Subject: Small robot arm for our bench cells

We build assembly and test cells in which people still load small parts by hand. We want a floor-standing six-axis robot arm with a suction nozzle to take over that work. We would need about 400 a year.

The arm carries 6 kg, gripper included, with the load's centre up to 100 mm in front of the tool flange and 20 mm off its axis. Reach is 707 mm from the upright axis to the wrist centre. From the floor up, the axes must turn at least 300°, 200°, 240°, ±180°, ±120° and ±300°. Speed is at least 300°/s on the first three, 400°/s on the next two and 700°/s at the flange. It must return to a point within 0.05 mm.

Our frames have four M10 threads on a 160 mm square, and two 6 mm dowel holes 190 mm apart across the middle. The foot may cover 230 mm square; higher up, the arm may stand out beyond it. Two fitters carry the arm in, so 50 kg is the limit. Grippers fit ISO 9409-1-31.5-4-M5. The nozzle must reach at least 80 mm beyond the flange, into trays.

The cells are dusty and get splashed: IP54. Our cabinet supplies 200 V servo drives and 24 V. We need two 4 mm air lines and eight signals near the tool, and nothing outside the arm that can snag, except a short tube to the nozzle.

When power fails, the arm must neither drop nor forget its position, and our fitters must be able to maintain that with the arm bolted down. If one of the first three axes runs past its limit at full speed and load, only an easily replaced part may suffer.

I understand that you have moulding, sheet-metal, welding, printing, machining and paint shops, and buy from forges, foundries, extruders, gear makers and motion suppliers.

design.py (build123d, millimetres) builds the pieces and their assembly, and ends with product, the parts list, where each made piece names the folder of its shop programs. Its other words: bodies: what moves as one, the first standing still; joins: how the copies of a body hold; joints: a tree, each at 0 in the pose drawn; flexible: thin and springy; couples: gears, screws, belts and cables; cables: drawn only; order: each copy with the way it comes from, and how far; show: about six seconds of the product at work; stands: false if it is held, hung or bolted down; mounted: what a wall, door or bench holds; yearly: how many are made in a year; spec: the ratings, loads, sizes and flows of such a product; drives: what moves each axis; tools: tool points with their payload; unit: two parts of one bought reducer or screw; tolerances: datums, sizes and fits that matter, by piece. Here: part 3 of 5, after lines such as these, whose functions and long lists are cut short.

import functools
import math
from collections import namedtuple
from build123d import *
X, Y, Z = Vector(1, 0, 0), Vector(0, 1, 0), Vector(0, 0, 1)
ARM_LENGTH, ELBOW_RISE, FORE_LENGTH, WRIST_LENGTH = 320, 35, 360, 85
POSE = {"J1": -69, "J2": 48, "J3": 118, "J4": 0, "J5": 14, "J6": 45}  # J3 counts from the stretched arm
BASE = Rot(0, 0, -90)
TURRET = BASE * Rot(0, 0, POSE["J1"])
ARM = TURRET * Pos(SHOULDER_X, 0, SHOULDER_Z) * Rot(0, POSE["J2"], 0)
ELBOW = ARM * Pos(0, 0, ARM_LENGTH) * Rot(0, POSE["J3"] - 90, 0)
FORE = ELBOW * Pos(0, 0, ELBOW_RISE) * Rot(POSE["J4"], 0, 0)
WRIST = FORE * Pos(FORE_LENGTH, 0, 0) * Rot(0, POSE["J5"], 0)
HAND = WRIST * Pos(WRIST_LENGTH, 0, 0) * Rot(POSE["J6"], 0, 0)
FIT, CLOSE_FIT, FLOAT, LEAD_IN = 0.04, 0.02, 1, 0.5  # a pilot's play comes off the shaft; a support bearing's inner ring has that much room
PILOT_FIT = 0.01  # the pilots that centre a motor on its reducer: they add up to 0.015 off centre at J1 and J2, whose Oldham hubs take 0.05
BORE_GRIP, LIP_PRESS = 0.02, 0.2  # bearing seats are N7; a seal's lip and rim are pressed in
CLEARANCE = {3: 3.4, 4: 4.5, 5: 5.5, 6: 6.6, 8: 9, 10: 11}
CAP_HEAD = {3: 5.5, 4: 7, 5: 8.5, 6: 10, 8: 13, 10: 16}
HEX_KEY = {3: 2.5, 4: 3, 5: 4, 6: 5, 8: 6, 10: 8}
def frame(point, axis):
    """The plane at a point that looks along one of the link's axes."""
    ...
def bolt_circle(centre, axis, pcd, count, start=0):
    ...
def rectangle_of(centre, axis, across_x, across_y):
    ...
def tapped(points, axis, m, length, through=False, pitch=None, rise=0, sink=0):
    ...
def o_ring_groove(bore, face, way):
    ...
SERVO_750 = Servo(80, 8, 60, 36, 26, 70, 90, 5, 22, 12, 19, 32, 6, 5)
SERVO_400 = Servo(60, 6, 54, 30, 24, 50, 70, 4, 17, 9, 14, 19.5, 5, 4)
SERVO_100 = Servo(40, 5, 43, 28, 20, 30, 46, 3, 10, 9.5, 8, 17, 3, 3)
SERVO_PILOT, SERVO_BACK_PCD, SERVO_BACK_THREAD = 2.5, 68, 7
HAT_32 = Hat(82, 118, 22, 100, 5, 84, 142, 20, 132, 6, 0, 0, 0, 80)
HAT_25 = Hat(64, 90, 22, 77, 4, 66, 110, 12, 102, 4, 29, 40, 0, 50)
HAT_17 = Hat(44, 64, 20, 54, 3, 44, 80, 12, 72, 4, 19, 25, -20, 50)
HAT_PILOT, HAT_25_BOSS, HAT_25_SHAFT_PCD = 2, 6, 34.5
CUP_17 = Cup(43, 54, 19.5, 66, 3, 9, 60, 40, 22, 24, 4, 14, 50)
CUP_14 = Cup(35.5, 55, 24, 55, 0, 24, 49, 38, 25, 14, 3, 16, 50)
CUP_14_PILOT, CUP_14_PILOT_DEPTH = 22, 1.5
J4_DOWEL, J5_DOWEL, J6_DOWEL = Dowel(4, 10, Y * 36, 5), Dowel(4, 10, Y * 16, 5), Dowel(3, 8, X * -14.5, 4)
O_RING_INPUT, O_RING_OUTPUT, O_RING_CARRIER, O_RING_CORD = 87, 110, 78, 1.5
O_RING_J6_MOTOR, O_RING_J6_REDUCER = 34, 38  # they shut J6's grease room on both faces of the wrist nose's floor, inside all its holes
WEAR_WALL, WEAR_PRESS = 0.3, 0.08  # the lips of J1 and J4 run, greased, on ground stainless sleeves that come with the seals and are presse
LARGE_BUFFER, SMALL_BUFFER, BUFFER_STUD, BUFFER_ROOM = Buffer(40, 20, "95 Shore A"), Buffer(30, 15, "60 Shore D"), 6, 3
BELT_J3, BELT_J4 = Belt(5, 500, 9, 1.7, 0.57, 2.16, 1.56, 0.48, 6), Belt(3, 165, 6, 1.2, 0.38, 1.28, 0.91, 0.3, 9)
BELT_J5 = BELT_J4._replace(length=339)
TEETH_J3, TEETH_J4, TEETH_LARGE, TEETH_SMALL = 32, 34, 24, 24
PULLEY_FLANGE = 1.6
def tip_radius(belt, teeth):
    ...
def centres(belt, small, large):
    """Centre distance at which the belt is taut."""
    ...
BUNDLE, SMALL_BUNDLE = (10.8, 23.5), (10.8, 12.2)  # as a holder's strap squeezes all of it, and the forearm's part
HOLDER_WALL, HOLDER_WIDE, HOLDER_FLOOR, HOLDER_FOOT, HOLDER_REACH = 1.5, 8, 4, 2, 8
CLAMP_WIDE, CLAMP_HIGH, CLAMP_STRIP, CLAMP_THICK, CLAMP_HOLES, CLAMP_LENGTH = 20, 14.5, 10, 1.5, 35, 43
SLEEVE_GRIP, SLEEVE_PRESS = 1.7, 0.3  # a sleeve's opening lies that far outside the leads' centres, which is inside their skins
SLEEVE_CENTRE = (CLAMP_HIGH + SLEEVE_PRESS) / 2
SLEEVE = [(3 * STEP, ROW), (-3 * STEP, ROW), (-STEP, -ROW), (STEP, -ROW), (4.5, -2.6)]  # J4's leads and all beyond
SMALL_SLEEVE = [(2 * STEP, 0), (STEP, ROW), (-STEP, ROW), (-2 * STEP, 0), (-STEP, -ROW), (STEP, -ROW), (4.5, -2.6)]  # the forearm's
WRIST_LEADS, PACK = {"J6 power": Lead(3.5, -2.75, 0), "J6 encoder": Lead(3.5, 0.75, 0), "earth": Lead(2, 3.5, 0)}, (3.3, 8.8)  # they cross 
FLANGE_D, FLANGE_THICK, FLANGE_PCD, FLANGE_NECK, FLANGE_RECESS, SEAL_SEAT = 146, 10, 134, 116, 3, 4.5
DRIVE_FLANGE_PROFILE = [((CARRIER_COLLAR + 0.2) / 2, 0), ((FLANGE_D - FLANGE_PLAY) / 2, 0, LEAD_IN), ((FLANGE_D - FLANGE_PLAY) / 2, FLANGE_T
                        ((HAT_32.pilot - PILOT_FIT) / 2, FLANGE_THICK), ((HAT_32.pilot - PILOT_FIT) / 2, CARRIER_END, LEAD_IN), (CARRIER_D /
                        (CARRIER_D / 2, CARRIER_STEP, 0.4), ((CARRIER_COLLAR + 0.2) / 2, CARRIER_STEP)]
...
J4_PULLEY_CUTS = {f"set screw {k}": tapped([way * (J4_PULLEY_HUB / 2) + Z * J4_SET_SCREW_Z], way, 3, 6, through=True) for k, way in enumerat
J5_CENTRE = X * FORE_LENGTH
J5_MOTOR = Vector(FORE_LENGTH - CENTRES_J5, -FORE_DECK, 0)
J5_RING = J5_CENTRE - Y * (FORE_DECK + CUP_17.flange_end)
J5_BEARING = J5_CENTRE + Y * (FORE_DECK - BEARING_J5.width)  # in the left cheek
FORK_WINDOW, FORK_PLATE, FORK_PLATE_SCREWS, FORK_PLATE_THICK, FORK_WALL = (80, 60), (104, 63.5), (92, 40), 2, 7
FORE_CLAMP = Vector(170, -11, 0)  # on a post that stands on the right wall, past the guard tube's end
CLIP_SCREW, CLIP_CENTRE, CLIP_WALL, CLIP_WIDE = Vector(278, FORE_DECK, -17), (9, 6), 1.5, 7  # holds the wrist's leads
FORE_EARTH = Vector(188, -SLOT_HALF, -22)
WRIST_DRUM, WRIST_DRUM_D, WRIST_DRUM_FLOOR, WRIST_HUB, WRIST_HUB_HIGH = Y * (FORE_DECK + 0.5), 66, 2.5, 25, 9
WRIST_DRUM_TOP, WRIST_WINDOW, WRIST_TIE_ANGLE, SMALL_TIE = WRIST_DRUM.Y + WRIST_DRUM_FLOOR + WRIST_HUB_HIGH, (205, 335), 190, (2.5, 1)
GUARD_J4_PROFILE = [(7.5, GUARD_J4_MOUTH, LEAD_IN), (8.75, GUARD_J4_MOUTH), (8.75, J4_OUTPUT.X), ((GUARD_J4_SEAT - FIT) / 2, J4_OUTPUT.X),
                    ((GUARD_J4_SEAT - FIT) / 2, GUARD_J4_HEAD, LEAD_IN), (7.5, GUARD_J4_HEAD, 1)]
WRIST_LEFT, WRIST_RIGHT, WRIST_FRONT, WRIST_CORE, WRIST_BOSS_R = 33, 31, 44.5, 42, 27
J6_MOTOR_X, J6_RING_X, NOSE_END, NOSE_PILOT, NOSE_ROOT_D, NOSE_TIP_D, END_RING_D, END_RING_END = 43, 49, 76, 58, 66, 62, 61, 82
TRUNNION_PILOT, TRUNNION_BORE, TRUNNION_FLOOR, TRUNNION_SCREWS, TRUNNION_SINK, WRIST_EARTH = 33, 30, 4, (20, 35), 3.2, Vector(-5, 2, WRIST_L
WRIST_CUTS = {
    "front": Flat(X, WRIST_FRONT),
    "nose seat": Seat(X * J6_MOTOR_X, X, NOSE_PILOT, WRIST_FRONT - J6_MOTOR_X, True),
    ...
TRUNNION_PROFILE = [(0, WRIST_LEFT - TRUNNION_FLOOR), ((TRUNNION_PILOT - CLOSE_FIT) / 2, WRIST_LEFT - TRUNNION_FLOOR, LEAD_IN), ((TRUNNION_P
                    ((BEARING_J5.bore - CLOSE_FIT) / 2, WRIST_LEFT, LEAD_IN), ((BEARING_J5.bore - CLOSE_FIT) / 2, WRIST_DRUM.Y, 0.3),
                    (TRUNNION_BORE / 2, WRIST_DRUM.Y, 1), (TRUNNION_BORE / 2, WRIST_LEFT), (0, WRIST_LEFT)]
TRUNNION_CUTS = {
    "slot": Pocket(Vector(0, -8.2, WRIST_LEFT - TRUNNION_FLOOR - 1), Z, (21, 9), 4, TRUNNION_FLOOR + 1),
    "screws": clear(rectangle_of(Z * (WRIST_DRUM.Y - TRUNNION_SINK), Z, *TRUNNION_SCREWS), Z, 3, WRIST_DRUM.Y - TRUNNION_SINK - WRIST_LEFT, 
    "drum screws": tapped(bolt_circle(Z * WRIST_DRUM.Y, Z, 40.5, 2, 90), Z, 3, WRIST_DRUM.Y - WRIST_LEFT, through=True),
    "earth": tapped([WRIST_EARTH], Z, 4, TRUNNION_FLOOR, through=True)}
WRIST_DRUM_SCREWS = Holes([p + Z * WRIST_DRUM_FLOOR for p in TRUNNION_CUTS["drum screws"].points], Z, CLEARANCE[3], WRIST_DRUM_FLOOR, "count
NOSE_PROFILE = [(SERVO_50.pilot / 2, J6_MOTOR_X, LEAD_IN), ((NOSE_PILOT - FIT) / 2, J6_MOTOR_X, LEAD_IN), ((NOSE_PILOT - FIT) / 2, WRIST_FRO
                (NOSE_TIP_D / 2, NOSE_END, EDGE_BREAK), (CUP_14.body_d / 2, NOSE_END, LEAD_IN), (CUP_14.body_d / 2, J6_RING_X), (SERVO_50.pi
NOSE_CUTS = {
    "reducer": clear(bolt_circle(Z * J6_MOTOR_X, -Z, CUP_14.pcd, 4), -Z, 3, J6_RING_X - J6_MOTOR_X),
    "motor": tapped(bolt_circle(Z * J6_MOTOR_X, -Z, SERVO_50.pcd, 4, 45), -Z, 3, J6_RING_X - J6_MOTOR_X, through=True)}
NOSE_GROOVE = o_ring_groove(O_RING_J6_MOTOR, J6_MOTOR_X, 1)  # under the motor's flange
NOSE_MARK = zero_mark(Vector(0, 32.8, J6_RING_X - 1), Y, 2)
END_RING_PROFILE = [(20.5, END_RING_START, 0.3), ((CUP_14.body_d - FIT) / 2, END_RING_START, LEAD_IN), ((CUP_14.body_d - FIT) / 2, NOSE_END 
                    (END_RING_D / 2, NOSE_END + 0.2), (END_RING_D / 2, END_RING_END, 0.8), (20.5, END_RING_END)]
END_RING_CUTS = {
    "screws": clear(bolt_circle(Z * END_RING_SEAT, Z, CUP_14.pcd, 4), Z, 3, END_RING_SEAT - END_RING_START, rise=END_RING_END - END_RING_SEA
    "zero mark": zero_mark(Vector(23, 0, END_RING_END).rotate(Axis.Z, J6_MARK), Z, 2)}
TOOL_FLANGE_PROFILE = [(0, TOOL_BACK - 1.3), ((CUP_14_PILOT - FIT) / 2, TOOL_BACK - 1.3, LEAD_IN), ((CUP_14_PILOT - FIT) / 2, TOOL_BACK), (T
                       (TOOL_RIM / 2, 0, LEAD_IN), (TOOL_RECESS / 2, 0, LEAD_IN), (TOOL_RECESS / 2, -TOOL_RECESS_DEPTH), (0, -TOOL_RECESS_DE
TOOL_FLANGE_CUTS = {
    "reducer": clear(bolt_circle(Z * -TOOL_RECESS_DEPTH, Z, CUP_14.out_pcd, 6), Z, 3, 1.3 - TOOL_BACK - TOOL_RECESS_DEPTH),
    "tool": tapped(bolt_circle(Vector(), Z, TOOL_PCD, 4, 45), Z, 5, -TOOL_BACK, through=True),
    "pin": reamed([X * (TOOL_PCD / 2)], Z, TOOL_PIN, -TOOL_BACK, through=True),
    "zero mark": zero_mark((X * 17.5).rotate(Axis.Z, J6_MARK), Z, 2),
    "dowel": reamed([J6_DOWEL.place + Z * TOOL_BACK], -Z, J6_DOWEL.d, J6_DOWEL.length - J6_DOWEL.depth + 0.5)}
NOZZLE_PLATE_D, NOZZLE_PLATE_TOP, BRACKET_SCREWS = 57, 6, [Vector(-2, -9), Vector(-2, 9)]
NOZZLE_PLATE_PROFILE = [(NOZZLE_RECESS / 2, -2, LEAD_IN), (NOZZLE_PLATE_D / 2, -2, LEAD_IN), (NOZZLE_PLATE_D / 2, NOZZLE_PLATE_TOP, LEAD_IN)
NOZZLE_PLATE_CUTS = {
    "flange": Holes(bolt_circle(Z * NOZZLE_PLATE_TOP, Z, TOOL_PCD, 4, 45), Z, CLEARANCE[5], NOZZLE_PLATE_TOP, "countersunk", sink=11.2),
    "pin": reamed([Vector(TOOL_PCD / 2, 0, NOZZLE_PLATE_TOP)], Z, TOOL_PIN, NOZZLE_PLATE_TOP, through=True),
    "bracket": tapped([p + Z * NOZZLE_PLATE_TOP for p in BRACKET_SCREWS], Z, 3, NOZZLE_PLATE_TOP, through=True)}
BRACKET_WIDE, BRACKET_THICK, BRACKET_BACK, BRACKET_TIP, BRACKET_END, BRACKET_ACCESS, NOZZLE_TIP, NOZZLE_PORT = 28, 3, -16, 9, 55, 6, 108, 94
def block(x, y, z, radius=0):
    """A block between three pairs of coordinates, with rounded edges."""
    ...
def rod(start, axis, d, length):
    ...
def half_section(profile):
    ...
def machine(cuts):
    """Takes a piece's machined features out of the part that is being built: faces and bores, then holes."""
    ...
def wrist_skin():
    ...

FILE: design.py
@functools.cache
def wrist_room():
    """The J6 motor's pocket. On the left a room for its leads runs out to the front in two grooves, so that the motor slides in plugged"""
    half = WRIST_CORE / 2
    grooves = [block((0, 70), (0, half + 4), sorted((way * 4.5, way * 13)), 2) for way in (-1, 1)]
    return block((-32, 70), (-half, half), (-half, half), 5).fuse(block((-48, -20), (-16, 16), (-16, 16), 7), block((-38, 24), (0, half + 4.5), (-13.5, 13.5), 3), *grooves)


def make_wrist_housing():
    with BuildPart() as housing:
        add(wrist_skin())
        add(wrist_room(), mode=Mode.SUBTRACT)
        machine(WRIST_CUTS)
    return housing.part


# ================================================================ turned pieces
def turn(profile):
    revolve(half_section(profile), Axis.Z)


def turn_away(profile):
    revolve(half_section(profile), Axis.Z, mode=Mode.SUBTRACT)


def keyway(shaft, key, start, end):
    """A DIN 6885 keyway in a hub, toward +X."""
    add(block((0, shaft / 2 + KEYWAY[shaft]), (-key / 2, key / 2), (start, end)), mode=Mode.SUBTRACT)


def groove_side(belt, teeth):
    """Half a groove that opens toward +X: where its root's arc ends, where its flank ends, its tip's centre, and where that meets the rim."""
    rim, flank = tip_radius(belt, teeth), X.rotate(Axis.Z, belt.flank)
    root, aside = X * (rim - belt.depth + belt.root), Z.cross(flank)
    foot = root + aside * (belt.root + belt.tip)
    length = math.sqrt((rim - belt.tip) ** 2 - foot.cross(flank).length ** 2) - foot.dot(flank)
    tip = foot + flank * length
    return root + aside * belt.root, tip - aside * belt.tip, tip, tip.normalized() * rim


def grooves(belt, teeth, start, end):
    """HTD grooves round a pulley."""
    low, high, _, rim = groove_side(belt, teeth)
    with BuildSketch() as gap:
        with BuildLine():
            RadiusArc(X * (tip_radius(belt, teeth) - belt.depth), low, belt.root)
            Line(low, high)
            RadiusArc(high, rim, -belt.tip)
            Polyline(rim, rim + X, X * (rim.X + 1))
            mirror(about=Plane.XZ)
        make_face()
    add([Solid.extrude(place * Pos(0, 0, start) * gap.face(), Z * (end - start)) for place in PolarLocations(0, teeth)], mode=Mode.SUBTRACT)


def make_drive_flange():
    with BuildPart() as flange:
        turn(DRIVE_FLANGE_PROFILE)
        machine(DRIVE_FLANGE_CUTS)
    return flange.part


def make_seal_carrier():
    with BuildPart() as carrier:
        turn(CARRIER_BLANK)
        neck(*CARRIER_GROOVE)
    return carrier.part


def make_stop_bush():
    with BuildPart() as bush:
        turn(STOP_BUSH_PROFILE)
    return bush.part


def make_j3_flange():
    with BuildPart() as flange:
        turn(J3_FLANGE_PROFILE)
        machine(J3_FLANGE_CUTS)
    return flange.part


def make_j3_pulley():
    with BuildPart() as pulley:
        turn(J3_PULLEY_PROFILE)
        grooves(BELT_J3, TEETH_J3, J3_PULLEY_END, J3_PULLEY_END + LARGE_PULLEY_WIDE - PULLEY_FLANGE)
        machine(J3_PULLEY_CUTS)
    return pulley.part


def make_large_pulley():
    with BuildPart() as pulley:
        turn(LARGE_PULLEY_PROFILE)
        grooves(BELT_J3, TEETH_LARGE, PULLEY_FLANGE, LARGE_PULLEY_WIDE)
        keyway(SERVO_400.shaft, SERVO_400.key, 0, LARGE_PULLEY_WIDE)
    return pulley.part


def make_small_pulley():
    with BuildPart() as pulley:
        turn(SMALL_PULLEY_PROFILE)
        grooves(BELT_J5, TEETH_SMALL, PULLEY_FLANGE, SMALL_PULLEY_WIDE)
        keyway(SERVO_100.shaft, SERVO_100.key, 0, SMALL_PULLEY_WIDE)
    return pulley.part

def make_j4_pulley():
    with BuildPart() as pulley:
        turn(J4_PULLEY_PROFILE)
        grooves(BELT_J4, TEETH_J4, J4_PULLEY_END, J4_PULLEY_END + SMALL_PULLEY_WIDE)
        machine(J4_PULLEY_CUTS)
    return pulley.part


def make_j4_flange():
    with BuildPart() as flange:
        turn(J4_FLANGE_PROFILE)
        machine(J4_FLANGE_CUTS)
    return flange.part


def make_j3_stub():
    with BuildPart() as stub:
        turn(STUB_PROFILE)
        machine({"puller": STUB_PULLER})
    return stub.part


def neck(r, start, end):
    """A groove for an O-ring, or a guard tube's seat between its shoulder and its barb."""
    turn_away([(r, start), (r + 2, start), (r + 2, end), (r, end)])


def make_j3_guard_tube():
    with BuildPart() as tube:
        turn(GUARD_J3_BLANK)
        neck(*GUARD_J3_NECK)
    return tube.part


def make_j4_guard_tube():
    with BuildPart() as tube:
        turn(GUARD_J4_PROFILE)
    return tube.part


def make_trunnion():
    with BuildPart() as trunnion:
        turn(TRUNNION_PROFILE)
        machine(TRUNNION_CUTS)
    return trunnion.part


def make_wrist_nose():
    with BuildPart() as nose:
        turn(NOSE_PROFILE)
        turn_away(NOSE_GROOVE)
        machine({**NOSE_CUTS, "zero mark": NOSE_MARK})
    return nose.part


def make_end_ring():
    with BuildPart() as ring:
        turn(END_RING_PROFILE)
        machine(END_RING_CUTS)
    return ring.part


def make_tool_flange():
    with BuildPart() as flange:
        turn(TOOL_FLANGE_PROFILE)
        machine(TOOL_FLANGE_CUTS)
    return flange.part


def make_nozzle_plate():
    with BuildPart() as plate:
        turn(NOZZLE_PLATE_PROFILE)
        machine(NOZZLE_PLATE_CUTS)
    return plate.part


# ================================================================ sheet pieces, the printed drums and the board
@functools.cache
def bottom_plate_outline():
    with BuildSketch() as outline:
        Circle(BOTTOM_D / 2)
        with PolarLocations(BOTTOM_PCD / 2, 6):
            Circle(CLEARANCE[4] / 2, mode=Mode.SUBTRACT)
    return outline.sketch


def make_bottom_plate():
    with BuildPart() as plate:
        extrude(bottom_plate_outline(), amount=BOTTOM_THICK)
    return plate.part


def connector_plate_outline():
    with BuildSketch() as outline:
        RectangleRounded(PANEL_HIGH, PANEL_WIDE, 10)
        with Locations(*PANEL_SCREWS, PANEL_EARTH):
            Circle(CLEARANCE[4] / 2, mode=Mode.SUBTRACT)
        for socket in SOCKETS:
            with Locations(socket.place):
                Circle(socket.body / 2 + 0.3, mode=Mode.SUBTRACT)
    return outline.sketch


def make_connector_plate():
    with BuildPart() as plate:
        extrude(connector_plate_outline(), amount=PANEL_THICK)
        machine(PANEL_CUTS)
    return plate.part


def hatch_outline(window=None):
    with BuildSketch() as outline:
        RectangleRounded(HATCH_HIGH, PANEL_WIDE, 10)
        with Locations(*HATCH_SCREWS):
            Circle(CLEARANCE[4] / 2, mode=Mode.SUBTRACT)
        if window:
            RectangleRounded(*window, WINDOW_CORNER, mode=Mode.SUBTRACT)
    return outline.sketch


def make_battery_hatch():
    with BuildPart() as hatch:
        extrude(hatch_outline(), amount=PANEL_THICK)
        machine(HATCH_CUTS)
    return hatch.part


def make_hatch_gasket():
    with BuildPart() as gasket:
        extrude(hatch_outline(HATCH_WINDOW), amount=GASKET_THICK)
    return gasket.part


def motor_plate_outline(servo, size, slots):
    """Its slots run along Y, the way the belt pulls."""
    with BuildSketch() as outline:
        RectangleRounded(*size)
        Circle(servo.pilot / 2 + 0.15, mode=Mode.SUBTRACT)
        with GridLocations(*slots[:2], 2, 2):
            SlotCenterToCenter(slots[2], CLEARANCE[4], rotation=90, mode=Mode.SUBTRACT)
    return outline.sketch


def motor_plate_cuts(servo, thick):
    return {"motor": tapped(bolt_circle(Z * thick, Z, servo.pcd, 4, 45), Z, servo.screw, thick, through=True)}


def make_large_motor_plate():
    with BuildPart() as plate:
        extrude(motor_plate_outline(SERVO_400, LARGE_PLATE, LARGE_PLATE_SLOTS), amount=LARGE_PLATE_THICK)
        machine(motor_plate_cuts(SERVO_400, LARGE_PLATE_THICK))
    return plate.part


def make_small_motor_plate():
    with BuildPart() as plate:
        extrude(motor_plate_outline(SERVO_100, SMALL_PLATE, SMALL_PLATE_SLOTS), amount=SMALL_PLATE_THICK)
        machine(motor_plate_cuts(SERVO_100, SMALL_PLATE_THICK))
    return plate.part


def washer_outline(rim, m):
    with BuildSketch() as outline:
        Circle(rim / 2)
        Circle(CLEARANCE[m] / 2, mode=Mode.SUBTRACT)
    return outline.sketch


def make_large_pulley_washer():
    with BuildPart() as washer:
        extrude(washer_outline(LARGE_PULLEY_RIM, SERVO_400.end_screw), amount=LARGE_WASHER)
    return washer.part


def make_small_pulley_washer():
    with BuildPart() as washer:
        extrude(washer_outline(SMALL_PULLEY_RIM, SERVO_100.end_screw), amount=SMALL_WASHER)
    return washer.part


def make_pulley_retainer():
    """It lies within the grooves' roots, so that the J4 motor's pulley slips into its belt."""
    with BuildPart() as washer:
        extrude(washer_outline(RETAINER_D, SERVO_100.end_screw), amount=SMALL_WASHER)
    return washer.part


def fork_plate_outline():
    with BuildSketch() as outline:
        RectangleRounded(*FORK_PLATE, 6)
        with GridLocations(*FORK_PLATE_SCREWS, 2, 2):
            Circle(CLEARANCE[3] / 2, mode=Mode.SUBTRACT)
    return outline.sketch


def make_fork_plate():
    with BuildPart() as plate:
        extrude(fork_plate_outline(), amount=FORK_PLATE_THICK)
    return plate.part


def bent_section(corners, thick):
    """A strip's section in XZ along its middle line, with inside radii of one thickness."""
    with BuildLine(Plane.XZ) as middle:
        FilletPolyline(*corners, radius=1.5 * thick)
    path = middle.wire()
    return Shell.sweep(Edge.make_line(path @ 0 - Z * (thick / 2), path @ 0 + Z * (thick / 2)), path).faces()


def make_cable_clamp():
    foot, side, low, high = CLAMP_LENGTH / 2, (CLAMP_WIDE + CLAMP_THICK) / 2, CLAMP_THICK / 2, CLAMP_HIGH + CLAMP_THICK / 2
    with BuildPart() as clamp:
        section = bent_section([(-foot, low), (-side, low), (-side, high), (side, high), (side, low), (foot, low)], CLAMP_THICK)
        extrude(section, amount=CLAMP_STRIP / 2, dir=Y, both=True)
        with GridLocations(CLAMP_HOLES, 0, 2, 1):
            Cylinder(CLEARANCE[3] / 2, 4 * CLAMP_THICK, mode=Mode.SUBTRACT)
    return clamp.part


def sleeve_outline(centres):
    """Rubber that the clamp squeezes on to the leads; it is slit with a knife to go on, and drawn closed"""
    with BuildSketch() as opening:
        Polygon(*centres, align=None)
        offset(amount=SLEEVE_GRIP)
    with BuildSketch() as outline:
        RectangleRounded(CLAMP_WIDE, 2 * SLEEVE_CENTRE, CLAMP_THICK + SLEEVE_PRESS)
        add(opening.sketch, mode=Mode.SUBTRACT)
    return outline.sketch


def make_cable_sleeve():
    with BuildPart() as sleeve:
        extrude(sleeve_outline(SLEEVE), amount=CLAMP_STRIP)
    return sleeve.part


def make_small_cable_sleeve():
    with BuildPart() as sleeve:
        extrude(sleeve_outline(SMALL_SLEEVE), amount=CLAMP_STRIP)
    return sleeve.part


def pulley_guard_outline(stretch=0):
    """From above, or flat, with its foot moved out by what the ramp takes."""
    with BuildSketch() as outline:
        Circle(SHIELD_R)
        Rectangle(ARM_CLAMP + stretch, RAMP_WIDE, align=(Align.MIN, Align.CENTER))
        with Locations((ARM_CLAMP + stretch, 0)):
            RectangleRounded(CLAMP_STRIP + 4, CLAMP_LENGTH, 3)
            with GridLocations(0, CLAMP_HOLES, 1, 2):
                Circle(CLEARANCE[3] / 2, mode=Mode.SUBTRACT)
        Circle(SHIELD_HOLE / 2, mode=Mode.SUBTRACT)
    return outline.sketch


def make_pulley_guard():
    """A ramp and a shield that carry the harness over the J3 pulley into the guard tube"""
    low, high = SHIELD_THICK / 2, SHIELD_HIGH + SHIELD_THICK / 2
    with BuildPart() as guard:
        section = bent_section([(-SHIELD_R - 1, high), (RAMP[0], high), (RAMP[1], low), (ARM_CLAMP + CLAMP_STRIP, low)], SHIELD_THICK)
        extrude(section, amount=SHIELD_R + 1, dir=Y, both=True)
        extrude(pulley_guard_outline(), amount=2 * SHIELD_HIGH, both=True, mode=Mode.INTERSECT)
    return guard.part


def make_nozzle_bracket():
    back, low, high = BRACKET_BACK + BRACKET_THICK / 2, NOZZLE_PLATE_TOP + BRACKET_THICK / 2, BRACKET_END - BRACKET_THICK / 2
    with BuildPart() as bracket:
        section = bent_section([(BRACKET_TIP, low), (back, low), (back, high), (BRACKET_TIP, high)], BRACKET_THICK)
        extrude(section, amount=BRACKET_WIDE / 2, dir=Y, both=True)
        with Locations(*[p + Z * low for p in BRACKET_SCREWS]):
            Cylinder(CLEARANCE[3] / 2, 2 * BRACKET_THICK, mode=Mode.SUBTRACT)
        with Locations(*[p + Z * high for p in BRACKET_SCREWS]):
            Cylinder(BRACKET_ACCESS / 2, 2 * BRACKET_THICK, mode=Mode.SUBTRACT)
        with Locations(Z * high):
            Cylinder(CLEARANCE[6] / 2, 2 * BRACKET_THICK, mode=Mode.SUBTRACT)
    return bracket.part


def make_cable_drum():
    """The shoulder's spiral winds on its hub; the leads dive through one window of its floor, and the motor's plugs stand in the other"""
    hub, liner, deck, end = DRUM_BORE / 2, DRUM_LINER[0] / 2, DRUM_FLOOR + DRUM_WALL, DRUM_CENTRE + BUNDLE[1] / 2
    plugs = 0.27 * SERVO_750.frame
    with BuildPart() as drum:
        turn([(hub, DRUM_FLOOR), (liner - DRUM_WALL, DRUM_FLOOR), (liner - DRUM_WALL, -DRUM_LINER[1]), (liner, -DRUM_LINER[1], LEAD_IN), (liner, deck, LEAD_IN),
              (hub + DRUM_WALL, deck), (hub + DRUM_WALL, end, LEAD_IN), (hub, end)])
        with PolarLocations(SERVO_BACK_PCD / 2, 3, 90):
            Cylinder(DRUM_LEG / 2, deck, align=UPRIGHT)
        with BuildSketch():
            Circle(liner - DRUM_WALL - 0.5)
            Circle(hub + DRUM_WALL + 0.5, mode=Mode.SUBTRACT)
            Polygon((0, 0), *[(X * 2 * liner).rotate(Axis.Z, angle) for angle in DRUM_WINDOW], align=None, mode=Mode.INTERSECT)
        extrude(amount=end, mode=Mode.SUBTRACT)
        add(block((-plugs, plugs), (-SERVO_750.frame / 2 - 8, 0), (0, deck + 1.8)), mode=Mode.SUBTRACT)
        add(Rot(0, 0, TIE_ANGLE) * block((0, hub + 2 * DRUM_WALL), (-TIE_WIDE / 2 - 0.3, TIE_WIDE / 2 + 0.3), (deck, end - BUNDLE[1])), mode=Mode.SUBTRACT)
        machine({"screws": DRUM_SCREWS})
    return drum.part


def make_wrist_drum():
    """The wrist's spiral winds on its hub and is tied to it; past the tie the leads dive through the window"""
    floor, hub, bore = WRIST_DRUM.Y + WRIST_DRUM_FLOOR, WRIST_HUB / 2, WRIST_HUB / 2 - DRUM_WALL
    (start, end), (wide, thick) = WRIST_WINDOW, SMALL_TIE
    with BuildPart() as drum:
        turn([(bore, WRIST_DRUM.Y), (WRIST_DRUM_D / 2, WRIST_DRUM.Y), (WRIST_DRUM_D / 2, floor, LEAD_IN), (hub, floor), (hub, WRIST_DRUM_TOP), (bore, WRIST_DRUM_TOP)])
        with BuildSketch():
            Circle(hub + PACK[0] + 0.5)
            Polygon((0, 0), *[(X * WRIST_DRUM_D).rotate(Axis.Z, -angle) for angle in (end, (start + end) / 2, start)], align=None, mode=Mode.INTERSECT)
        extrude(amount=WRIST_DRUM_TOP, mode=Mode.SUBTRACT)
        add(Rot(0, 0, -WRIST_TIE_ANGLE) * block((0, hub + PACK[0] + thick + 0.3), (-wide / 2 - 0.2, wide / 2 + 0.2), (0, floor + 0.2)), mode=Mode.SUBTRACT)
        machine({"screws": WRIST_DRUM_SCREWS})
    return drum.part


def shelf_outline():
    with BuildSketch() as outline:
        Polygon(*SHELF_OUTLINE, align=None)
        fillet(outline.vertices(), 3)
        with Locations(*SHELF_SCREWS):
            Circle(CLEARANCE[3] / 2, mode=Mode.SUBTRACT)
        with Locations(CRIMP):
            Rectangle(*CRIMP_WINDOW, mode=Mode.SUBTRACT)
    return outline.sketch


def make_connector_shelf():
    with BuildPart() as shelf:
        extrude(shelf_outline(), amount=SHELF_THICK)
        machine(SHELF_CUTS)
    return shelf.part


def make_battery_board():
    with BuildPart() as board:
        with BuildSketch():
            RectangleRounded(*BOARD_SIZE, 2)
            with GridLocations(*BOARD_HOLES, 2, 2):
                Circle(1.6, mode=Mode.SUBTRACT)
        extrude(amount=BOARD_THICK)
    return board.part


# ================================================================ bought: servo motors. z = 0 is the mounting face, the shaft points to +Z, the plugs to -X
UPRIGHT = (Align.CENTER, Align.CENTER, Align.MIN)


def servo_section(servo, less=0):
    half = servo.frame / 2 - less
    corner = (servo.pcd / 2 - CAP_HEAD[servo.screw] / 2 - 1 - less) * math.sqrt(2) - half
    return Face(Wire.make_polygon([Vector(half, way * corner).rotate(Axis.Z, turn) for turn in (0, 90, 180, 270) for way in (-1, 1)]))


def servo_plug(servo, k):
    """Where the power and brake lead (0) and the encoder lead (1) leave."""
    return Vector(-servo.frame / 2, (k - 0.5) * 0.3 * servo.frame, -servo.flange - servo.stator - servo.brake - servo.encoder / 4)


def servo_back_holes(servo):
    return bolt_circle(Z * -(servo.flange + servo.stator + servo.brake), Z, SERVO_BACK_PCD, 3) if servo is SERVO_750 else []


def make_servo_stator(servo):
    back = servo.flange + servo.stator
    with BuildPart() as stator:
        with BuildSketch():
            RectangleRounded(servo.frame, servo.frame, servo.frame / 10)
            with PolarLocations(servo.pcd / 2, 4, 45):
                Circle(CLEARANCE[servo.screw] / 2, mode=Mode.SUBTRACT)
        extrude(amount=-servo.flange)
        extrude(Pos(0, 0, -back) * servo_section(servo), amount=servo.stator, dir=Z)
        Cylinder((servo.pilot - PILOT_FIT) / 2, SERVO_PILOT, align=UPRIGHT)
        turn_away([(0, SERVO_PILOT), (servo.collar / 2 + 0.03, SERVO_PILOT), (servo.collar / 2 + 0.03, -servo.flange), (servo.frame / 4 + 0.5, -servo.flange),
                   (servo.frame / 4 + 0.5, 5 - back), (servo.collar / 2 + 0.03, 5 - back), (servo.collar / 2 + 0.03, -back), (0, -back)])
    return stator.part


def make_servo_brake(servo):
    front = -servo.flange - servo.stator
    middle, bore = front - servo.brake / 2, servo.collar / 2 + 0.5
    with BuildPart() as brake:
        extrude(Pos(0, 0, front) * servo_section(servo, 0.5), amount=servo.brake, dir=-Z)
        turn_away([(0, front), (bore, front), (bore, middle + 2), (0.35 * servo.frame, middle + 2), (0.35 * servo.frame, middle - 2),
                   (bore, middle - 2), (bore, front - servo.brake), (0, front - servo.brake)])
        for point in servo_back_holes(servo):
            add(rod(point, Z, 3, SERVO_BACK_THREAD), mode=Mode.SUBTRACT)
    return brake.part


def make_servo_encoder(servo):
    front, r = -servo.flange - servo.stator - servo.brake, 0.33 * servo.frame
    with BuildPart() as encoder:
        turn([(0, front), (r, front), (r, front - servo.encoder, 2), (0, front - servo.encoder)])
        for k in (0, 1):
            tip = servo_plug(servo, k)
            add(block((tip.X, 0), (tip.Y - r / 3, tip.Y + r / 3), (tip.Z - servo.encoder / 6, tip.Z + servo.encoder / 6)))
        turn_away([(0, front), (r - 2, front), (r - 2, front - servo.encoder + 5), (0, front - servo.encoder + 5)])
    return encoder.part


def keyed_end(servo, start, end):
    """The parallel key and the tapped end of a shaft."""
    add(block((0, servo.shaft / 2 + KEYWAY[servo.shaft] - 0.2), (0.01 - servo.key / 2, servo.key / 2 - 0.01), sorted((start, end))))
    add(rod(Z * end, Z if start > end else -Z, servo.end_screw, 2.5 * servo.end_screw), mode=Mode.SUBTRACT)


def make_servo_rotor(servo):
    back, r, shaft = servo.flange + servo.stator, servo.collar / 2, servo.shaft / 2 - 0.005
    disc, code = -back - servo.brake / 2, -back - servo.brake - 6
    with BuildPart() as rotor:
        turn([(0, servo.shaft_end), (shaft, servo.shaft_end, 0.3), (shaft, servo.collar_end), (r, servo.collar_end, 0.6 * (r - shaft)), (r, -servo.flange - 0.1), (servo.frame / 4, -servo.flange - 0.1),
              (servo.frame / 4, 5.1 - back), (r, 5.1 - back), (r, disc + 1.5), (servo.frame / 3, disc + 1.5), (servo.frame / 3, disc - 1.5), (r, disc - 1.5),
              (r, code), (servo.frame / 4, code), (servo.frame / 4, code - 1), (0, code - 1)])
        keyed_end(servo, servo.collar_end + 1, servo.shaft_end)
    return rotor.part


# ================================================================ bought: strain wave reducers. z = 0 is the input face; their teeth are not drawn
SPLINE_WALL, RUNNING = 0.8, 0.05


def rollers(r, z, size):
    """The crossed rollers' track on a face of radius r."""
    return [(r, z - size), (r + size, z), (r, z + size)]


def hat_ring_holes(hat):
    return bolt_circle(Vector(), Z, hat.ring_pcd, 16 if hat is HAT_32 else 8, 22.5)


def hat_output_holes(hat):
    return bolt_circle(Z * hat.ring_length, Z, hat.out_pcd, *{HAT_32: (12, 15), HAT_25: (8, 22.5), HAT_17: (12, 15)}[hat])


def make_hat_ring(hat):
    """The circular spline with the inner ring of the output bearing, and on hollow units the input bearing's cover."""
    r, inside, end = hat.ring_d / 2, hat.spline / 2 + RUNNING, hat.ring_length + hat.out_length - 3.2
    track = rollers(r, hat.ring_length + (hat.out_length - 3) / 2, hat.out_d / 60)
    if hat.bore:
        mouth = [(inside, 5), (hat.shaft / 2 + RUNNING, 5), (hat.shaft / 2 + RUNNING, HAT_PILOT), (hat.pilot / 2, HAT_PILOT), (hat.pilot / 2, 0, 0.3)]
    else:
        mouth = [(inside, HAT_PILOT), (hat.pilot / 2, HAT_PILOT), (hat.pilot / 2, 0, 0.3), *o_ring_groove(O_RING_INPUT, 0, 1)]
    with BuildPart() as ring:
        turn([*mouth, (r, 0, LEAD_IN), *track, (r, end), (inside, end)])
        add([rod(p, Z, hat.ring_screw, 3 * hat.ring_screw) for p in hat_ring_holes(hat)], mode=Mode.SUBTRACT)
    return ring.part


def make_hat_output(hat):
    """The flexspline with the outer ring of the output bearing."""
    bore, r, end, tube = hat.ring_d / 2 + RUNNING, (hat.out_d - FIT) / 2, hat.ring_length + hat.out_length, hat.spline / 2
    track = rollers(bore, hat.ring_length + (hat.out_length - 3) / 2, hat.out_d / 60)
    inner = tube - SPLINE_WALL
    if hat is HAT_25:
        face = [(30, end), (30, end + HAT_25_BOSS), (hat.shaft / 2 + RUNNING, end + HAT_25_BOSS), (hat.shaft / 2 + RUNNING, end - 3), (inner, end - 3)]
    elif hat.bore:
        face = [(hat.shaft / 2 + RUNNING, end), (hat.shaft / 2 + RUNNING, end - 3), (inner, end - 3)]
    else:
        face = [*o_ring_groove(O_RING_OUTPUT, end, -1)[::-1], (inner, end)]
    hole = hat.out_screw if hat is HAT_17 else CLEARANCE[hat.out_screw]
    with BuildPart() as output:
        turn([(bore, hat.ring_length), (r, hat.ring_length, LEAD_IN), (r, end, LEAD_IN), *face, (inner, 5.5), (tube, 5.5), (tube, end - 3), (bore, end - 3), *track[::-1]])
        add([rod(p, Z, hole, hat.out_length) for p in hat_output_holes(hat)], mode=Mode.SUBTRACT)
        if hat is HAT_17:
            add(rod(J4_DOWEL.place + Z * end, -Z, J4_DOWEL.d, J4_DOWEL.depth), mode=Mode.SUBTRACT)
    return output.part


def cam_rim(spline, start, end, hub):
    """The wave generator's cam and its flexible ball bearing, from the hub outward and back."""
    r, balls = spline / 2 - SPLINE_WALL - RUNNING, spline / 14
    return [(hub, start), (r - balls - 1, start), (r - balls - 1, start + 1), (r - 1, start + 1), (r - 1, start), (r, start),
            (r, end), (r - 1, end), (r - 1, end - 1), (r - balls - 1, end - 1), (r - balls - 1, end), (hub, end)]


def make_keyed_generator(servo, spline, motor_face, cam, web):
    """A wave generator that sits on a motor's shaft, held by an end screw. The Oldham hub of size 32 is one solid with its cam"""
    start, end, hub = motor_face + servo.collar_end, motor_face + servo.shaft_end + 0.5, 0.85 * servo.shaft
    rim = cam_rim(spline, *cam, hub)
    with BuildPart() as generator:
        turn([(servo.shaft / 2, start), (hub, start), *rim, (hub, end + web), (CLEARANCE[servo.end_screw] / 2, end + web), (CLEARANCE[servo.end_screw] / 2, end), (servo.shaft / 2, end)])
        keyway(servo.shaft, servo.key, start, end)
    return generator.part


def make_hollow_generator(hat):
    r, end = hat.shaft / 2 - 0.005, hat.ring_length + hat.out_length + (HAT_25_BOSS if hat is HAT_25 else -1.5)
    with BuildPart() as generator:
        turn([(hat.bore / 2, hat.shaft_start), (r, hat.shaft_start, 0.3), *cam_rim(hat.spline, 6, 16, r), (r, end), (hat.bore / 2, end)])
        if hat is HAT_25:
            add([rod(p, Z, 3, 7.5) for p in bolt_circle(Vector(), Z, HAT_25_SHAFT_PCD, 4, 45)], mode=Mode.SUBTRACT)
        else:
            add([frame(way * J4_SHAFT_FLAT + Z * J4_SET_SCREW_Z, way) * block((-3, 3), (-3, 3), (0, 2)) for way in J4_SET_SCREWS], mode=Mode.SUBTRACT)
    return generator.part


def cup_holes(cup):
    return bolt_circle(Z * cup.flange_start, Z, cup.pcd, 8 if cup is CUP_17 else 4)


def make_cup_housing(cup):
    """The circular spline with the outer ring of the output bearing."""
    inside, bore, r = cup.spline / 2 + RUNNING, cup.out_d / 2 + RUNNING, (cup.body_d - (FIT if cup is CUP_17 else PILOT_FIT)) / 2
    if cup is CUP_17:
        start = [(inside, 3.5), (5 + RUNNING, 3.5), (5 + RUNNING, 0), (20, 0, 1), (20, cup.flange_start),
                 (cup.flange_d / 2, cup.flange_start, LEAD_IN), (cup.flange_d / 2, cup.flange_end), (r, cup.flange_end)]
    else:
        start = [(inside, 0), *o_ring_groove(O_RING_J6_REDUCER, 0, 1), (r, 0, LEAD_IN)]
    step = cup.floor + (1.2 if cup.out_d < cup.spline else 0.8)
    with BuildPart() as housing:
        turn([*start, (r, cup.body_end, LEAD_IN), (bore, cup.body_end), *rollers(bore, (cup.floor + 1.2 + cup.body_end) / 2, 1.4)[::-1], (bore, step), (inside, step)])
        add([rod(p, Z, CLEARANCE[3], cup.flange_end - cup.flange_start) for p in cup_holes(cup)], mode=Mode.SUBTRACT)
    return housing.part


def cup_output_holes(cup):
    return bolt_circle(Z * (cup.length - (CUP_14_PILOT_DEPTH if cup is CUP_14 else 0)), Z, cup.out_pcd, 6)


def make_cup_output(cup):
    """The flexspline's cup with the inner ring of the output bearing."""
    tube, r, (mouth, dowel) = cup.spline / 2, (cup.out_d - FIT) / 2, (4, J5_DOWEL) if cup is CUP_17 else (1, J6_DOWEL)
    face = [(CUP_14_PILOT / 2, cup.length), (CUP_14_PILOT / 2, cup.length - CUP_14_PILOT_DEPTH), (0, cup.length - CUP_14_PILOT_DEPTH)] if cup is CUP_14 else [(0, cup.length)]
    with BuildPart() as output:
        turn([(0, cup.floor), (tube - SPLINE_WALL, cup.floor), (tube - SPLINE_WALL, mouth), (tube, mouth), (tube, cup.floor + 1), (r, cup.floor + 1),
              *rollers(r, (cup.floor + 1.2 + cup.body_end) / 2, 1.4), (r, cup.length, LEAD_IN), *face])
        add([rod(p, -Z, cup.out_screw, 6.5) for p in cup_output_holes(cup)], mode=Mode.SUBTRACT)
        add(rod(dowel.place + Z * cup.length, -Z, dowel.d, dowel.depth), mode=Mode.SUBTRACT)
    return output.part


J5_COLLAR = J5_MOTOR.Y - SERVO_100.collar_end - J5_RING.Y
J5_SHAFT_END = J5_MOTOR.Y - SERVO_100.shaft_end - J5_RING.Y


def make_j5_generator():
    shaft = SERVO_100.shaft / 2 - 0.005
    with BuildPart() as generator:
        turn([(0, J5_SHAFT_END), (shaft, J5_SHAFT_END, 0.3), (shaft, J5_COLLAR), (5, J5_COLLAR), *cam_rim(CUP_17.spline, 4.5, 11, 5), (0, 11)])
        keyed_end(SERVO_100, J5_COLLAR - 1, J5_SHAFT_END)
    return generator.part


# ================================================================ bought: belts, bearings, seals, fittings and screws
def make_belt(belt, driven, driving):
    """Round the driven pulley at the origin and the motor's on +X, with teeth on its free spans only"""
    span, radii = centres(belt, driving, driven), [tip_radius(belt, teeth) for teeth in (driven, driving)]
    lean = math.degrees(math.asin((radii[0] - radii[1]) / span))

    def loop(grown):
        ends = [[X * x + Vector(0, way * (r + grown)).rotate(Axis.Z, -way * lean) for way in (1, -1)] for x, r in zip((0, span), radii)]
        return Wire([Edge.make_three_point_arc(ends[0][0], X * -(radii[0] + grown), ends[0][1]), Edge.make_line(ends[0][1], ends[1][1]),
                     Edge.make_three_point_arc(ends[1][1], X * (span + radii[1] + grown), ends[1][0]), Edge.make_line(ends[1][0], ends[0][0])])

    free = [math.sqrt(2 * r * belt.depth) + belt.pitch for r in radii]
    spans = loop(0).edges().filter_by(GeomType.LINE)
    with BuildPart() as band:
        extrude(Face(loop(belt.back), [loop(0)]), amount=belt.width, dir=Z)
        add([rod(line @ (s / line.length), Z, 1.8 * belt.depth * 0.8, belt.width) for line in spans
             for s in [max(free) + k * belt.pitch for k in range(int((line.length - 2 * max(free)) / belt.pitch) + 1)]])
    return band.part

def make_bearing_ring(bearing, outer):
    """Balls, cage and seals are one solid with the outer ring"""
    split = bearing.bore / 2 + 0.16 * (bearing.outside - bearing.bore)
    race = [(split - depth, bearing.width / 2 + way * 0.2 * bearing.width) for depth, way in ((0, -1), (0.05 * (bearing.outside - bearing.bore), 0), (0, 1))]
    with BuildPart() as ring:
        if outer:
            turn([(split + 0.25, 0), (bearing.outside / 2, 0, 0.3), (bearing.outside / 2, bearing.width, 0.3), (split + 0.25, bearing.width), *((r + 0.25, z) for r, z in race[::-1])])
        else:
            turn([(bearing.bore / 2, 0, 0.3), (split, 0), *race, (split, bearing.width), (bearing.bore / 2, bearing.width, 0.3)])
    return ring.part


def make_seal(seal):
    lip, case, wall = seal.bore / 2 - LIP_PRESS, (seal.outside + LIP_PRESS) / 2, (seal.outside - seal.bore) / 7
    with BuildPart() as ring:
        turn([(case, 0), (case, seal.width), (lip + wall, seal.width), (lip, seal.width / 3), (lip, 0), (lip + wall, 0),
              (lip + 1.6 * wall, seal.width - wall), (case - wall, seal.width - wall), (case - wall, 0)])
    return ring.part


def make_o_ring(bore):
    with BuildPart() as ring:
        Torus((bore + O_RING_CORD) / 2, O_RING_CORD / 2)
    return ring.part


def hexagon(across, start, end):
    return Solid.extrude(Face(Wire.make_polygon([Vector(across / math.sqrt(3), 0, start).rotate(Axis.Z, 60 * k) for k in range(6)])), Z * (end - start))


def make_screw(kind, m, length):
    """z = 0 is the face that bears on the work, or the top of a countersunk or set screw."""
    r, tip = m / 2, [(m / 2, -length, 0.12 * m), (0, -length)]
    with BuildPart() as screw:
        if kind == "ISO4762":
            top, key = m, HEX_KEY[m]
            turn([(0, top), (CAP_HEAD[m] / 2, top, m / 12), (CAP_HEAD[m] / 2, 0), (r, 0), *tip])
        elif kind == "ISO7380":
            top, key = 0.55 * m, HEX_KEY[m] - 0.5
            turn([(0, top), (0.45 * m, top), (0.75 * m, 0.36 * m), (0.95 * m, 0.1 * m), (0.95 * m, 0), (r, 0), *tip])
        elif kind == "ISO10642":
            top, key = 0, HEX_KEY[m] - 1
            turn([(0, 0), (1.12 * m, 0), (r, -0.62 * m), *tip])
        else:
            top, key = 0, r
            turn([(0, 0), (r, 0), *tip])
        add(hexagon(key, top - (0.55 if kind == "ISO4762" else 0.4) * m, top), mode=Mode.SUBTRACT)
    return screw.part


def make_washer(bore, outside, thick):
    with BuildPart() as washer:
        with BuildSketch():
            Circle(outside / 2)
            Circle(bore / 2, mode=Mode.SUBTRACT)
        extrude(amount=thick)
    return washer.part


def make_round(profile):
    with BuildPart() as piece:
        turn(profile)
    return piece.part


def make_dowel(d, length):
    return make_round([(0, 0), (d / 2, 0, d / 10), (d / 2, length, d / 10), (0, length)])


def make_nut():
    with BuildPart() as nut:
        add(hexagon(10, 0, 3.2))
        Cylinder(3, 10, mode=Mode.SUBTRACT)
    return nut.part


def make_main_socket(size):
    r, barrel = size.body / 2, size.barrel / 2
    with BuildPart() as socket:
        with BuildSketch():
            RectangleRounded(size.flange, size.flange, 3)
            with GridLocations(size.holes, size.holes, 2, 2):
                Circle(CLEARANCE[3] / 2, mode=Mode.SUBTRACT)
        extrude(amount=SOCKET_SEAT)
        turn([(0, -PANEL_THICK - SOCKET_BACK), (r, -PANEL_THICK - SOCKET_BACK, 1), (r, 1), (barrel, 1), (barrel, 13.5, 1), (r - 1.5, 13.5), (r - 1.5, 4), (0, 4)])
        with Locations(Z * 4):
            with PolarLocations(r - 5, size.pins * 2 // 3):
                Cylinder(r / 22, 7, align=UPRIGHT)
        add(block((r - 3, r), (-1, 1), (4, 12.5)))
    return socket.part


def make_air_fitting():
    with BuildPart() as fitting:
        turn([(1.25, -11), (3.2, -11), (3.2, -7), (4, -7, 0.4), (4, 0), (4.7, 0), (4.7, 9), (3.2, 9), (3.2, 10), (4.7, 10), (4.7, 11.5), (2, 11.5), (2, 2), (1.25, 2)])
        add(hexagon(11, 0, 4.5).cut(rod(Vector(), Z, 8, 5)))
    return fitting.part


def make_signal_socket():
    with BuildPart() as socket:
        turn([(0, -11), (5, -11), (5, -7), (6, -7, 0.5), (6, 0), (6, 5), (7.5, 5), (7.5, 17, 1.5), (0, 17)])
        add(hexagon(15, 0, 4))
    return socket.part


def make_earth_tag():
    """A ring terminal with its barrel bent up."""
    with BuildPart() as tag:
        with BuildSketch():
            Circle(4.5)
            with Locations(X * -5):
                Rectangle(10, 4)
            Circle(2.15, mode=Mode.SUBTRACT)
        extrude(amount=EARTH_TAG)
        with Locations(X * -8):
            Cylinder(1.9, 7, align=UPRIGHT)
    return tag.part


def make_cable_tie(bundle, bore, centre, wide, thick):
    """Drawn tight round the leads and a drum's hub; its head is left out"""
    inside = (bundle[0] + DRUM_WALL, bundle[1])
    with BuildPart() as tie:
        with BuildSketch(Plane.XZ):
            with Locations(((bore + inside[0]) / 2 - 0.1, centre)):
                RectangleRounded(*(size + 2 * thick for size in inside), thick + 0.2)
                RectangleRounded(*inside, 0.2, mode=Mode.SUBTRACT)
        extrude(amount=wide / 2, both=True)
    return tie.part


def make_slide_film():
    inside = BASE_R - BASE_WALL
    with BuildPart() as film:
        section = half_section([(inside - FILM_THICK, SOLE_TOP + 2), (inside, SOLE_TOP + 2), (inside, BASE_TOP), (inside - FILM_THICK, BASE_TOP)])
        revolve(Rot(0, 0, FILM_ARC[0]) * section, Axis.Z, 360 + FILM_ARC[1] - FILM_ARC[0])
    return film.part


def make_cable_clip():
    """It springs open for the leads, and is drawn closed"""
    (long, high), (across, up) = PACK, CLIP_CENTRE
    with BuildPart() as clip:
        with BuildSketch(Plane.YZ):
            with Locations((across, 0)):
                RectangleRounded(long + 2 * CLIP_WALL, up + high / 2 + CLIP_WALL, 1, align=(Align.CENTER, Align.MIN))
            with Locations((-CLIP_WIDE / 2, 0)):
                Rectangle(across, CLIP_WALL, align=(Align.MIN, Align.MIN))
            with Locations(CLIP_CENTRE):
                RectangleRounded(long, high, 1.5, mode=Mode.SUBTRACT)
        extrude(amount=CLIP_WIDE / 2, both=True)
        Cylinder(CLEARANCE[3] / 2, 4 * CLIP_WALL, mode=Mode.SUBTRACT)
    return clip.part


def make_harness_holder(bundle):
    """The harness runs along X, over its foot; its strap ratchets shut on the leads, and is drawn closed"""
    wide, centre = bundle[0] + 2 * HOLDER_WALL, HOLDER_FLOOR + bundle[1] / 2
    with BuildPart() as holder:
        with BuildSketch(Plane.YZ):
            with Locations((0, centre)):
                RectangleRounded(wide, bundle[1] + 2 * HOLDER_WALL, 4.5)
            Rectangle(wide, centre, align=(Align.CENTER, Align.MIN))
            with Locations((0, centre)):
                RectangleRounded(*bundle, 3, mode=Mode.SUBTRACT)
        extrude(amount=HOLDER_WIDE / 2, both=True)
        with BuildSketch():
            SlotCenterPoint((HOLDER_REACH / 2, 0), (HOLDER_REACH, 0), HOLDER_WIDE)
            with Locations((HOLDER_REACH, 0)):
                Circle(CLEARANCE[3] / 2, mode=Mode.SUBTRACT)
        extrude(amount=HOLDER_FOOT)
    return holder.part


def make_toothed_washer():
    with BuildPart() as washer:
        with BuildSketch():
            Circle(4)
            Circle(2.15, mode=Mode.SUBTRACT)
            with PolarLocations(4, 8):
                Rectangle(2, 1, mode=Mode.SUBTRACT)
        extrude(amount=EARTH_WASHER)
    return washer.part


def make_battery_box():
    wide, long, deep = BATTERY_SIZE
    with BuildPart() as box:
        with BuildSketch():
            RectangleRounded(wide, long, 3)
        extrude(amount=deep)
        with BuildSketch():
            SlotCenterToCenter(BATTERY_HOLES, 8, rotation=90)
            with GridLocations(0, BATTERY_HOLES, 1, 2):
                Circle(CLEARANCE[3] / 2, mode=Mode.SUBTRACT)
        extrude(amount=2.5)
    return box.part


def make_power_break_socket():
    """Its stops lie under the shelf, and its two ears spring out above it. The contacts are left out"""
    side, end, tip = CRIMP_SOCKET[0] / 2, CRIMP_SOCKET[1] / 2, CRIMP_WINDOW[1] / 2 + CRIMP_BARB
    with BuildPart() as socket:
        with BuildSketch(Plane.XY.offset(-CRIMP_BACK)):
            Rectangle(*CRIMP_SOCKET)
        extrude(amount=CRIMP_BACK + CRIMP_FACE)
        with BuildSketch(Plane.YZ):
            Polygon((tip, CRIMP_PANEL + CRIMP_PLAY), (end + CRIMP_BARB / 2, CRIMP_FACE), (end - CRIMP_BARB / 2, CRIMP_FACE), (tip - CRIMP_BARB, CRIMP_PANEL + CRIMP_PLAY), align=None)
            mirror(about=Plane.YZ)
            Rectangle(2 * (tip + CRIMP_BARB), CRIMP_PANEL, align=(Align.CENTER, Align.MAX))
        with BuildSketch(Plane.XZ):
            Polygon((side, CRIMP_CATCH), (side + CRIMP_BARB, CRIMP_CATCH), (side, CRIMP_FACE), align=None)
        extrude(amount=CRIMP_ARM / 2, both=True)
        with BuildSketch(Plane.XY.offset(CRIMP_FLOOR)):
            Rectangle(*(size + 2 * CRIMP_PLAY for size in CRIMP_NOSE))
        extrude(amount=CRIMP_FACE - CRIMP_FLOOR, mode=Mode.SUBTRACT)
    return socket.part


def make_power_break_plug():
    """Its latch hooks under the socket's catch. The twelve keyed noses are drawn as one"""
    side, hook = CRIMP_PLUG[0] / 2, CRIMP_CATCH - CRIMP_PLAY
    inner = side + CRIMP_BARB + CRIMP_PLAY
    with BuildPart() as plug:
        with BuildSketch(Plane.XY.offset(CRIMP_FACE)):
            Rectangle(*CRIMP_PLUG)
        extrude(amount=CRIMP_TOP - CRIMP_FACE)
        with BuildSketch(Plane.XY.offset(CRIMP_FACE)):
            Rectangle(*CRIMP_NOSE)
        extrude(amount=CRIMP_FLOOR + CRIMP_PLAY - CRIMP_FACE)
        with BuildSketch(Plane.XZ):
            Polygon((inner, hook - 2), (inner + 1, hook - 2), (inner + 1, CRIMP_TOP), (side, CRIMP_TOP), (side, CRIMP_TOP - 2), (inner, CRIMP_TOP - 2),
                    (inner, hook), (side + CRIMP_PLAY, hook), align=None)
        extrude(amount=CRIMP_ARM / 2, both=True)
    return plug.part


def make_suction_stem():
    """An M6 body, a swivelling side port for 4 mm tube and an 8 mm cup; z = 0 is under the bracket. Its sprung stem and its port are one solid with it"""
    port, tip = NOZZLE_PORT - BRACKET_END, NOZZLE_TIP - BRACKET_END
    with BuildPart() as stem:
        turn([(0, -9), (3, -9, 0.5), (3, 6), (2, 6), (2, port - 6), (4.5, port - 6), (4.5, port + 6), (2.5, port + 8), (4, tip), (3.4, tip), (1, port + 9), (1, port - 1), (0, port - 1)])
        add(hexagon(10, 0, 3.5))
        add(rod(Vector(3, 0, port), X, 8, 15))
        add(rod(Z * port, X, 2, 18), mode=Mode.SUBTRACT)
    return stem.part


def make_buffer(buffer):
    return make_round([(0, -BUFFER_STUD), (3, -BUFFER_STUD, 0.6), (3, 0), (buffer.d / 2, 0), (buffer.d / 2, buffer.high, 2), (0, buffer.high)])


def make_wear_sleeve(seal, land):
    inner, length = seal.bore / 2 - WEAR_WALL, land - LEAD_IN
    return make_round([(inner, 0), (seal.bore / 2, 0), (seal.bore / 2, length, 0.2), (inner, length)])


STOP_TUBE = [((STOP_D - LIP_PRESS) / 2, 0), (STOP_SLEEVE / 2, 0), (STOP_SLEEVE / 2, STOP_LENGTH - STOP_SOCKET), ((STOP_D - LIP_PRESS) / 2, STOP_LENGTH - STOP_SOCKET)]
BREAK_SOCKET = [(0, -BREAK_BACK), (BREAK_D / 2, -BREAK_BACK, 1.5), (BREAK_D / 2, 0), (4, 0), (4, BREAK_THREAD, 0.4), (0, BREAK_THREAD)]
BREAK_PLUG_PROFILE = [(0, BREAK_THREAD), (4, BREAK_THREAD), (4, BREAK_PLUG[0]), (BREAK_D / 2, BREAK_PLUG[0], 0.3), (BREAK_D / 2, BREAK_PLUG[1], 2), (0, BREAK_PLUG[1])]
STANDOFF = [(1.5, 0), (STANDOFF_D / 2, 0), (STANDOFF_D / 2, STANDOFF_LENGTH), (1.5, STANDOFF_LENGTH)]


# ================================================================ where the drives stand
def place(link, point, axis, turn=0):
    return link * frame(point, axis).location * Rot(0, 0, turn)


def world(link, point):
    return [round(v, 3) for v in (link * Pos(point)).position]


def heading(link, direction):
    return [round(v, 5) for v in (link * Pos(Vector(direction).normalized())).position - link.position]


AT_J1, AT_J1_OUT = place(BASE, J1_RING, Z), place(TURRET, J1_RING, Z)
AT_J2, AT_J2_OUT = place(ARM, J2_RING, Y, -90), place(TURRET, SHOULDER + J2_RING, Y)
AT_J3, AT_J3_OUT = place(ARM, J3_CENTRE + J3_RING, Y), place(ELBOW, J3_RING, Y)
AT_J4, AT_J4_OUT = place(ELBOW, J4_RING, X), place(FORE, X * J4_RING_X, X)
AT_J5, AT_J5_OUT = place(FORE, J5_RING, Y), place(WRIST, Y * J5_RING.Y, Y)
AT_J6, AT_J6_OUT = place(WRIST, X * J6_RING_X, X, 90), place(HAND, X * (J6_RING_X - WRIST_LENGTH), X)
MOTOR_1, MOTOR_2 = (at * Pos(0, 0, -FLANGE_THICK) for at in (AT_J1, AT_J2))
PLATE_3, PLATE_4, PLATE_5 = place(ARM, J3_MOTOR, -Y), place(ELBOW, J4_MOTOR, X, 90), place(FORE, J5_MOTOR, -Y, 90)
MOTOR_3, MOTOR_4, MOTOR_5 = PLATE_3 * Rot(0, 0, 90), PLATE_4, PLATE_5 * Rot(0, 0, -90)
MOTOR_6 = AT_J6 * Pos(0, 0, J6_MOTOR_X - J6_RING_X)
PULLEY_3 = MOTOR_3 * Pos(0, 0, SERVO_400.collar_end)
SMALL_PULLEYS = [MOTOR_4 * Pos(0, 0, SERVO_100.collar_end), MOTOR_5 * Pos(0, 0, SERVO_100.collar_end), AT_J5 * Pos(0, 0, J5_COLLAR) * Rot(180, 0, 0)]
BELT_EDGE = PULLEY_FLANGE + 0.2
AT_BELT_3 = ARM * Plane(J3_CENTRE + Y * (J3_MOTOR.Y - SERVO_400.collar_end - BELT_EDGE), Vector(J3_MOTOR.X, 0, J3_MOTOR.Z - ARM_LENGTH), -Y).location
AT_BELT_4 = place(ELBOW, J4_CENTRE + X * (J4_MOTOR.X + SERVO_100.collar_end + BELT_EDGE), X)
AT_BELT_5 = place(FORE, J5_CENTRE + Y * (J5_MOTOR.Y - SERVO_100.collar_end - BELT_EDGE), -Y, 180)
AT_PANEL, AT_TOOL, AT_NOSE = place(BASE, PANEL, -X), place(HAND, Vector(), X), place(WRIST, Vector(), X)
AT_GASKET = place(BASE, HATCH, -X)
AT_HATCH = AT_GASKET * Pos(0, 0, GASKET_SEAT)
AT_BOARD, AT_BATTERY = AT_HATCH * Pos(BOARD - Z * (STANDOFF_LENGTH - PANEL_THICK)) * Rot(180, 0, 0), AT_HATCH * Pos(BATTERY) * Rot(180, 0, 0)
AT_GUARD, AT_DRUM, AT_CLIP = ARM * BELT_WAY.location, place(ARM, DRUM_BACK, -Y), place(FORE, CLIP_SCREW, Y)
AT_SHELF, AT_TRUNNION = place(ELBOW, SHELF, Z), place(WRIST, Vector(), Y)
AT_BREAKS = {kind: [AT_SHELF * Pos(p) for name, p in BREAKS.items() if any(word in name for word in words)] for kind, words in (("Signal", ["encoder", "user"]), ("Air", ["air"]))}
AT_BREAKS["Power"] = [AT_SHELF * Pos(CRIMP)]
AT_CLAMPS = [AT_GUARD * Pos(ARM_CLAMP, 0, SHIELD_THICK) * Rot(0, 0, 90), place(ELBOW, ELBOW_CLAMP, Z, 90), place(FORE, FORE_CLAMP, Y, 90)]
AT_SLEEVES = [at * Pos(0, 0, SLEEVE_CENTRE) * Rot(way * 90, 0, 0) * Pos(0, 0, -CLAMP_STRIP / 2) for at, way in zip(AT_CLAMPS, (-1, 1, 1))]
AT_EARTHS = [place(BASE, EARTH_POINT, Z, 122), place(TURRET, CHEEK_EARTH, -Y, -90), AT_PANEL * Pos(Vector(PANEL_EARTH) + PANEL_TOP) * Rot(0, 0, 90),
             place(ELBOW, ELBOW_EARTH, Z, 180), place(FORE, FORE_EARTH, Y, 180), place(AT_TRUNNION, WRIST_EARTH, Z, 180)]
AT_HOLDERS = [BASE * Rot(0, 0, HOLDER_ANGLE) * Pos(LOOP_R, 0, SOLE_TOP) * Rot(0, 0, 90), TURRET * Rot(0, 0, TURRET_HOLDER_ANGLE) * Pos(LOOP_R, 0, J1_OUTPUT.Z) * Rot(0, 0, 90) * Rot(180, 0, 0),
              place(TURRET, CHEEK_HOLDER, -Y, -90)]
AT_BEARING_2, AT_BEARING_3, AT_BEARING_5 = place(ARM, Y * -HUB_HALF, Y), place(ELBOW, J3_BEARING, Y), place(FORE, J5_BEARING, Y)
AT_STEM = AT_TOOL * Pos(0, 0, BRACKET_END) * Rot(0, 0, -POSE["J6"])
WEB_32, WEB_14 = 2.5, 1.5  # the wave generators' ends, under their screws

# ================================================================ screws, set by set
Fixing = namedtuple("Fixing", "screw body link points axis")
# Cap screws are class 12.9, button and countersunk ones 10.9. All are set with thread locker, which also seals through holes and is not drawn
SCREW_KINDS = {"Cap screw": "ISO4762", "Button screw": "ISO7380", "Countersunk screw": "ISO10642", "Set screw": "ISO4026"}


def heads(screw, body, link, holes, grip=0):
    """Screws at a set of holes, with their heads grip above the holes' mouths."""
    return Fixing(screw, body, link, [p + holes.axis * grip for p in holes.points], holes.axis)


def tails(screw, body, link, holes):
    """Screws that enter a set of through holes from their far end."""
    return Fixing(screw, body, link, [p - holes.axis * holes.depth for p in holes.points], -holes.axis)


def motor_screws(screw, body, motor, servo):
    return Fixing(screw, body, motor, bolt_circle(Z * -servo.flange, Z, servo.pcd, 4, 45), -Z)


def end_screw(screw, body, link, z):
    return Fixing(screw, body, link, [Z * z], Z)


FIXINGS = {
    "bottom plate": heads("Button screw M4x10", "base", BASE, BASE_CUTS["bottom screws"], BOTTOM_THICK),
    "connector plate": heads("Cap screw M4x12", "base", BASE, BASE_CUTS["panel screws"], PANEL_THICK),
    "sockets": heads("Button screw M3x6", "base", AT_PANEL, PANEL_CUTS["socket screws"], SOCKET_SEAT),
    "battery hatch": heads("Cap screw M4x12", "base", BASE, BASE_CUTS["hatch screws"], GASKET_SEAT + PANEL_THICK),
    "battery": Fixing("Cap screw M3x6", "base", AT_BATTERY, [Vector(0, way * BATTERY_HOLES / 2, 2.5) for way in (-1, 1)], Z),
    "board": Fixing("Cap screw M3x6", "base", AT_BOARD, rectangle_of(Z * BOARD_THICK, Z, *BOARD_HOLES), Z),
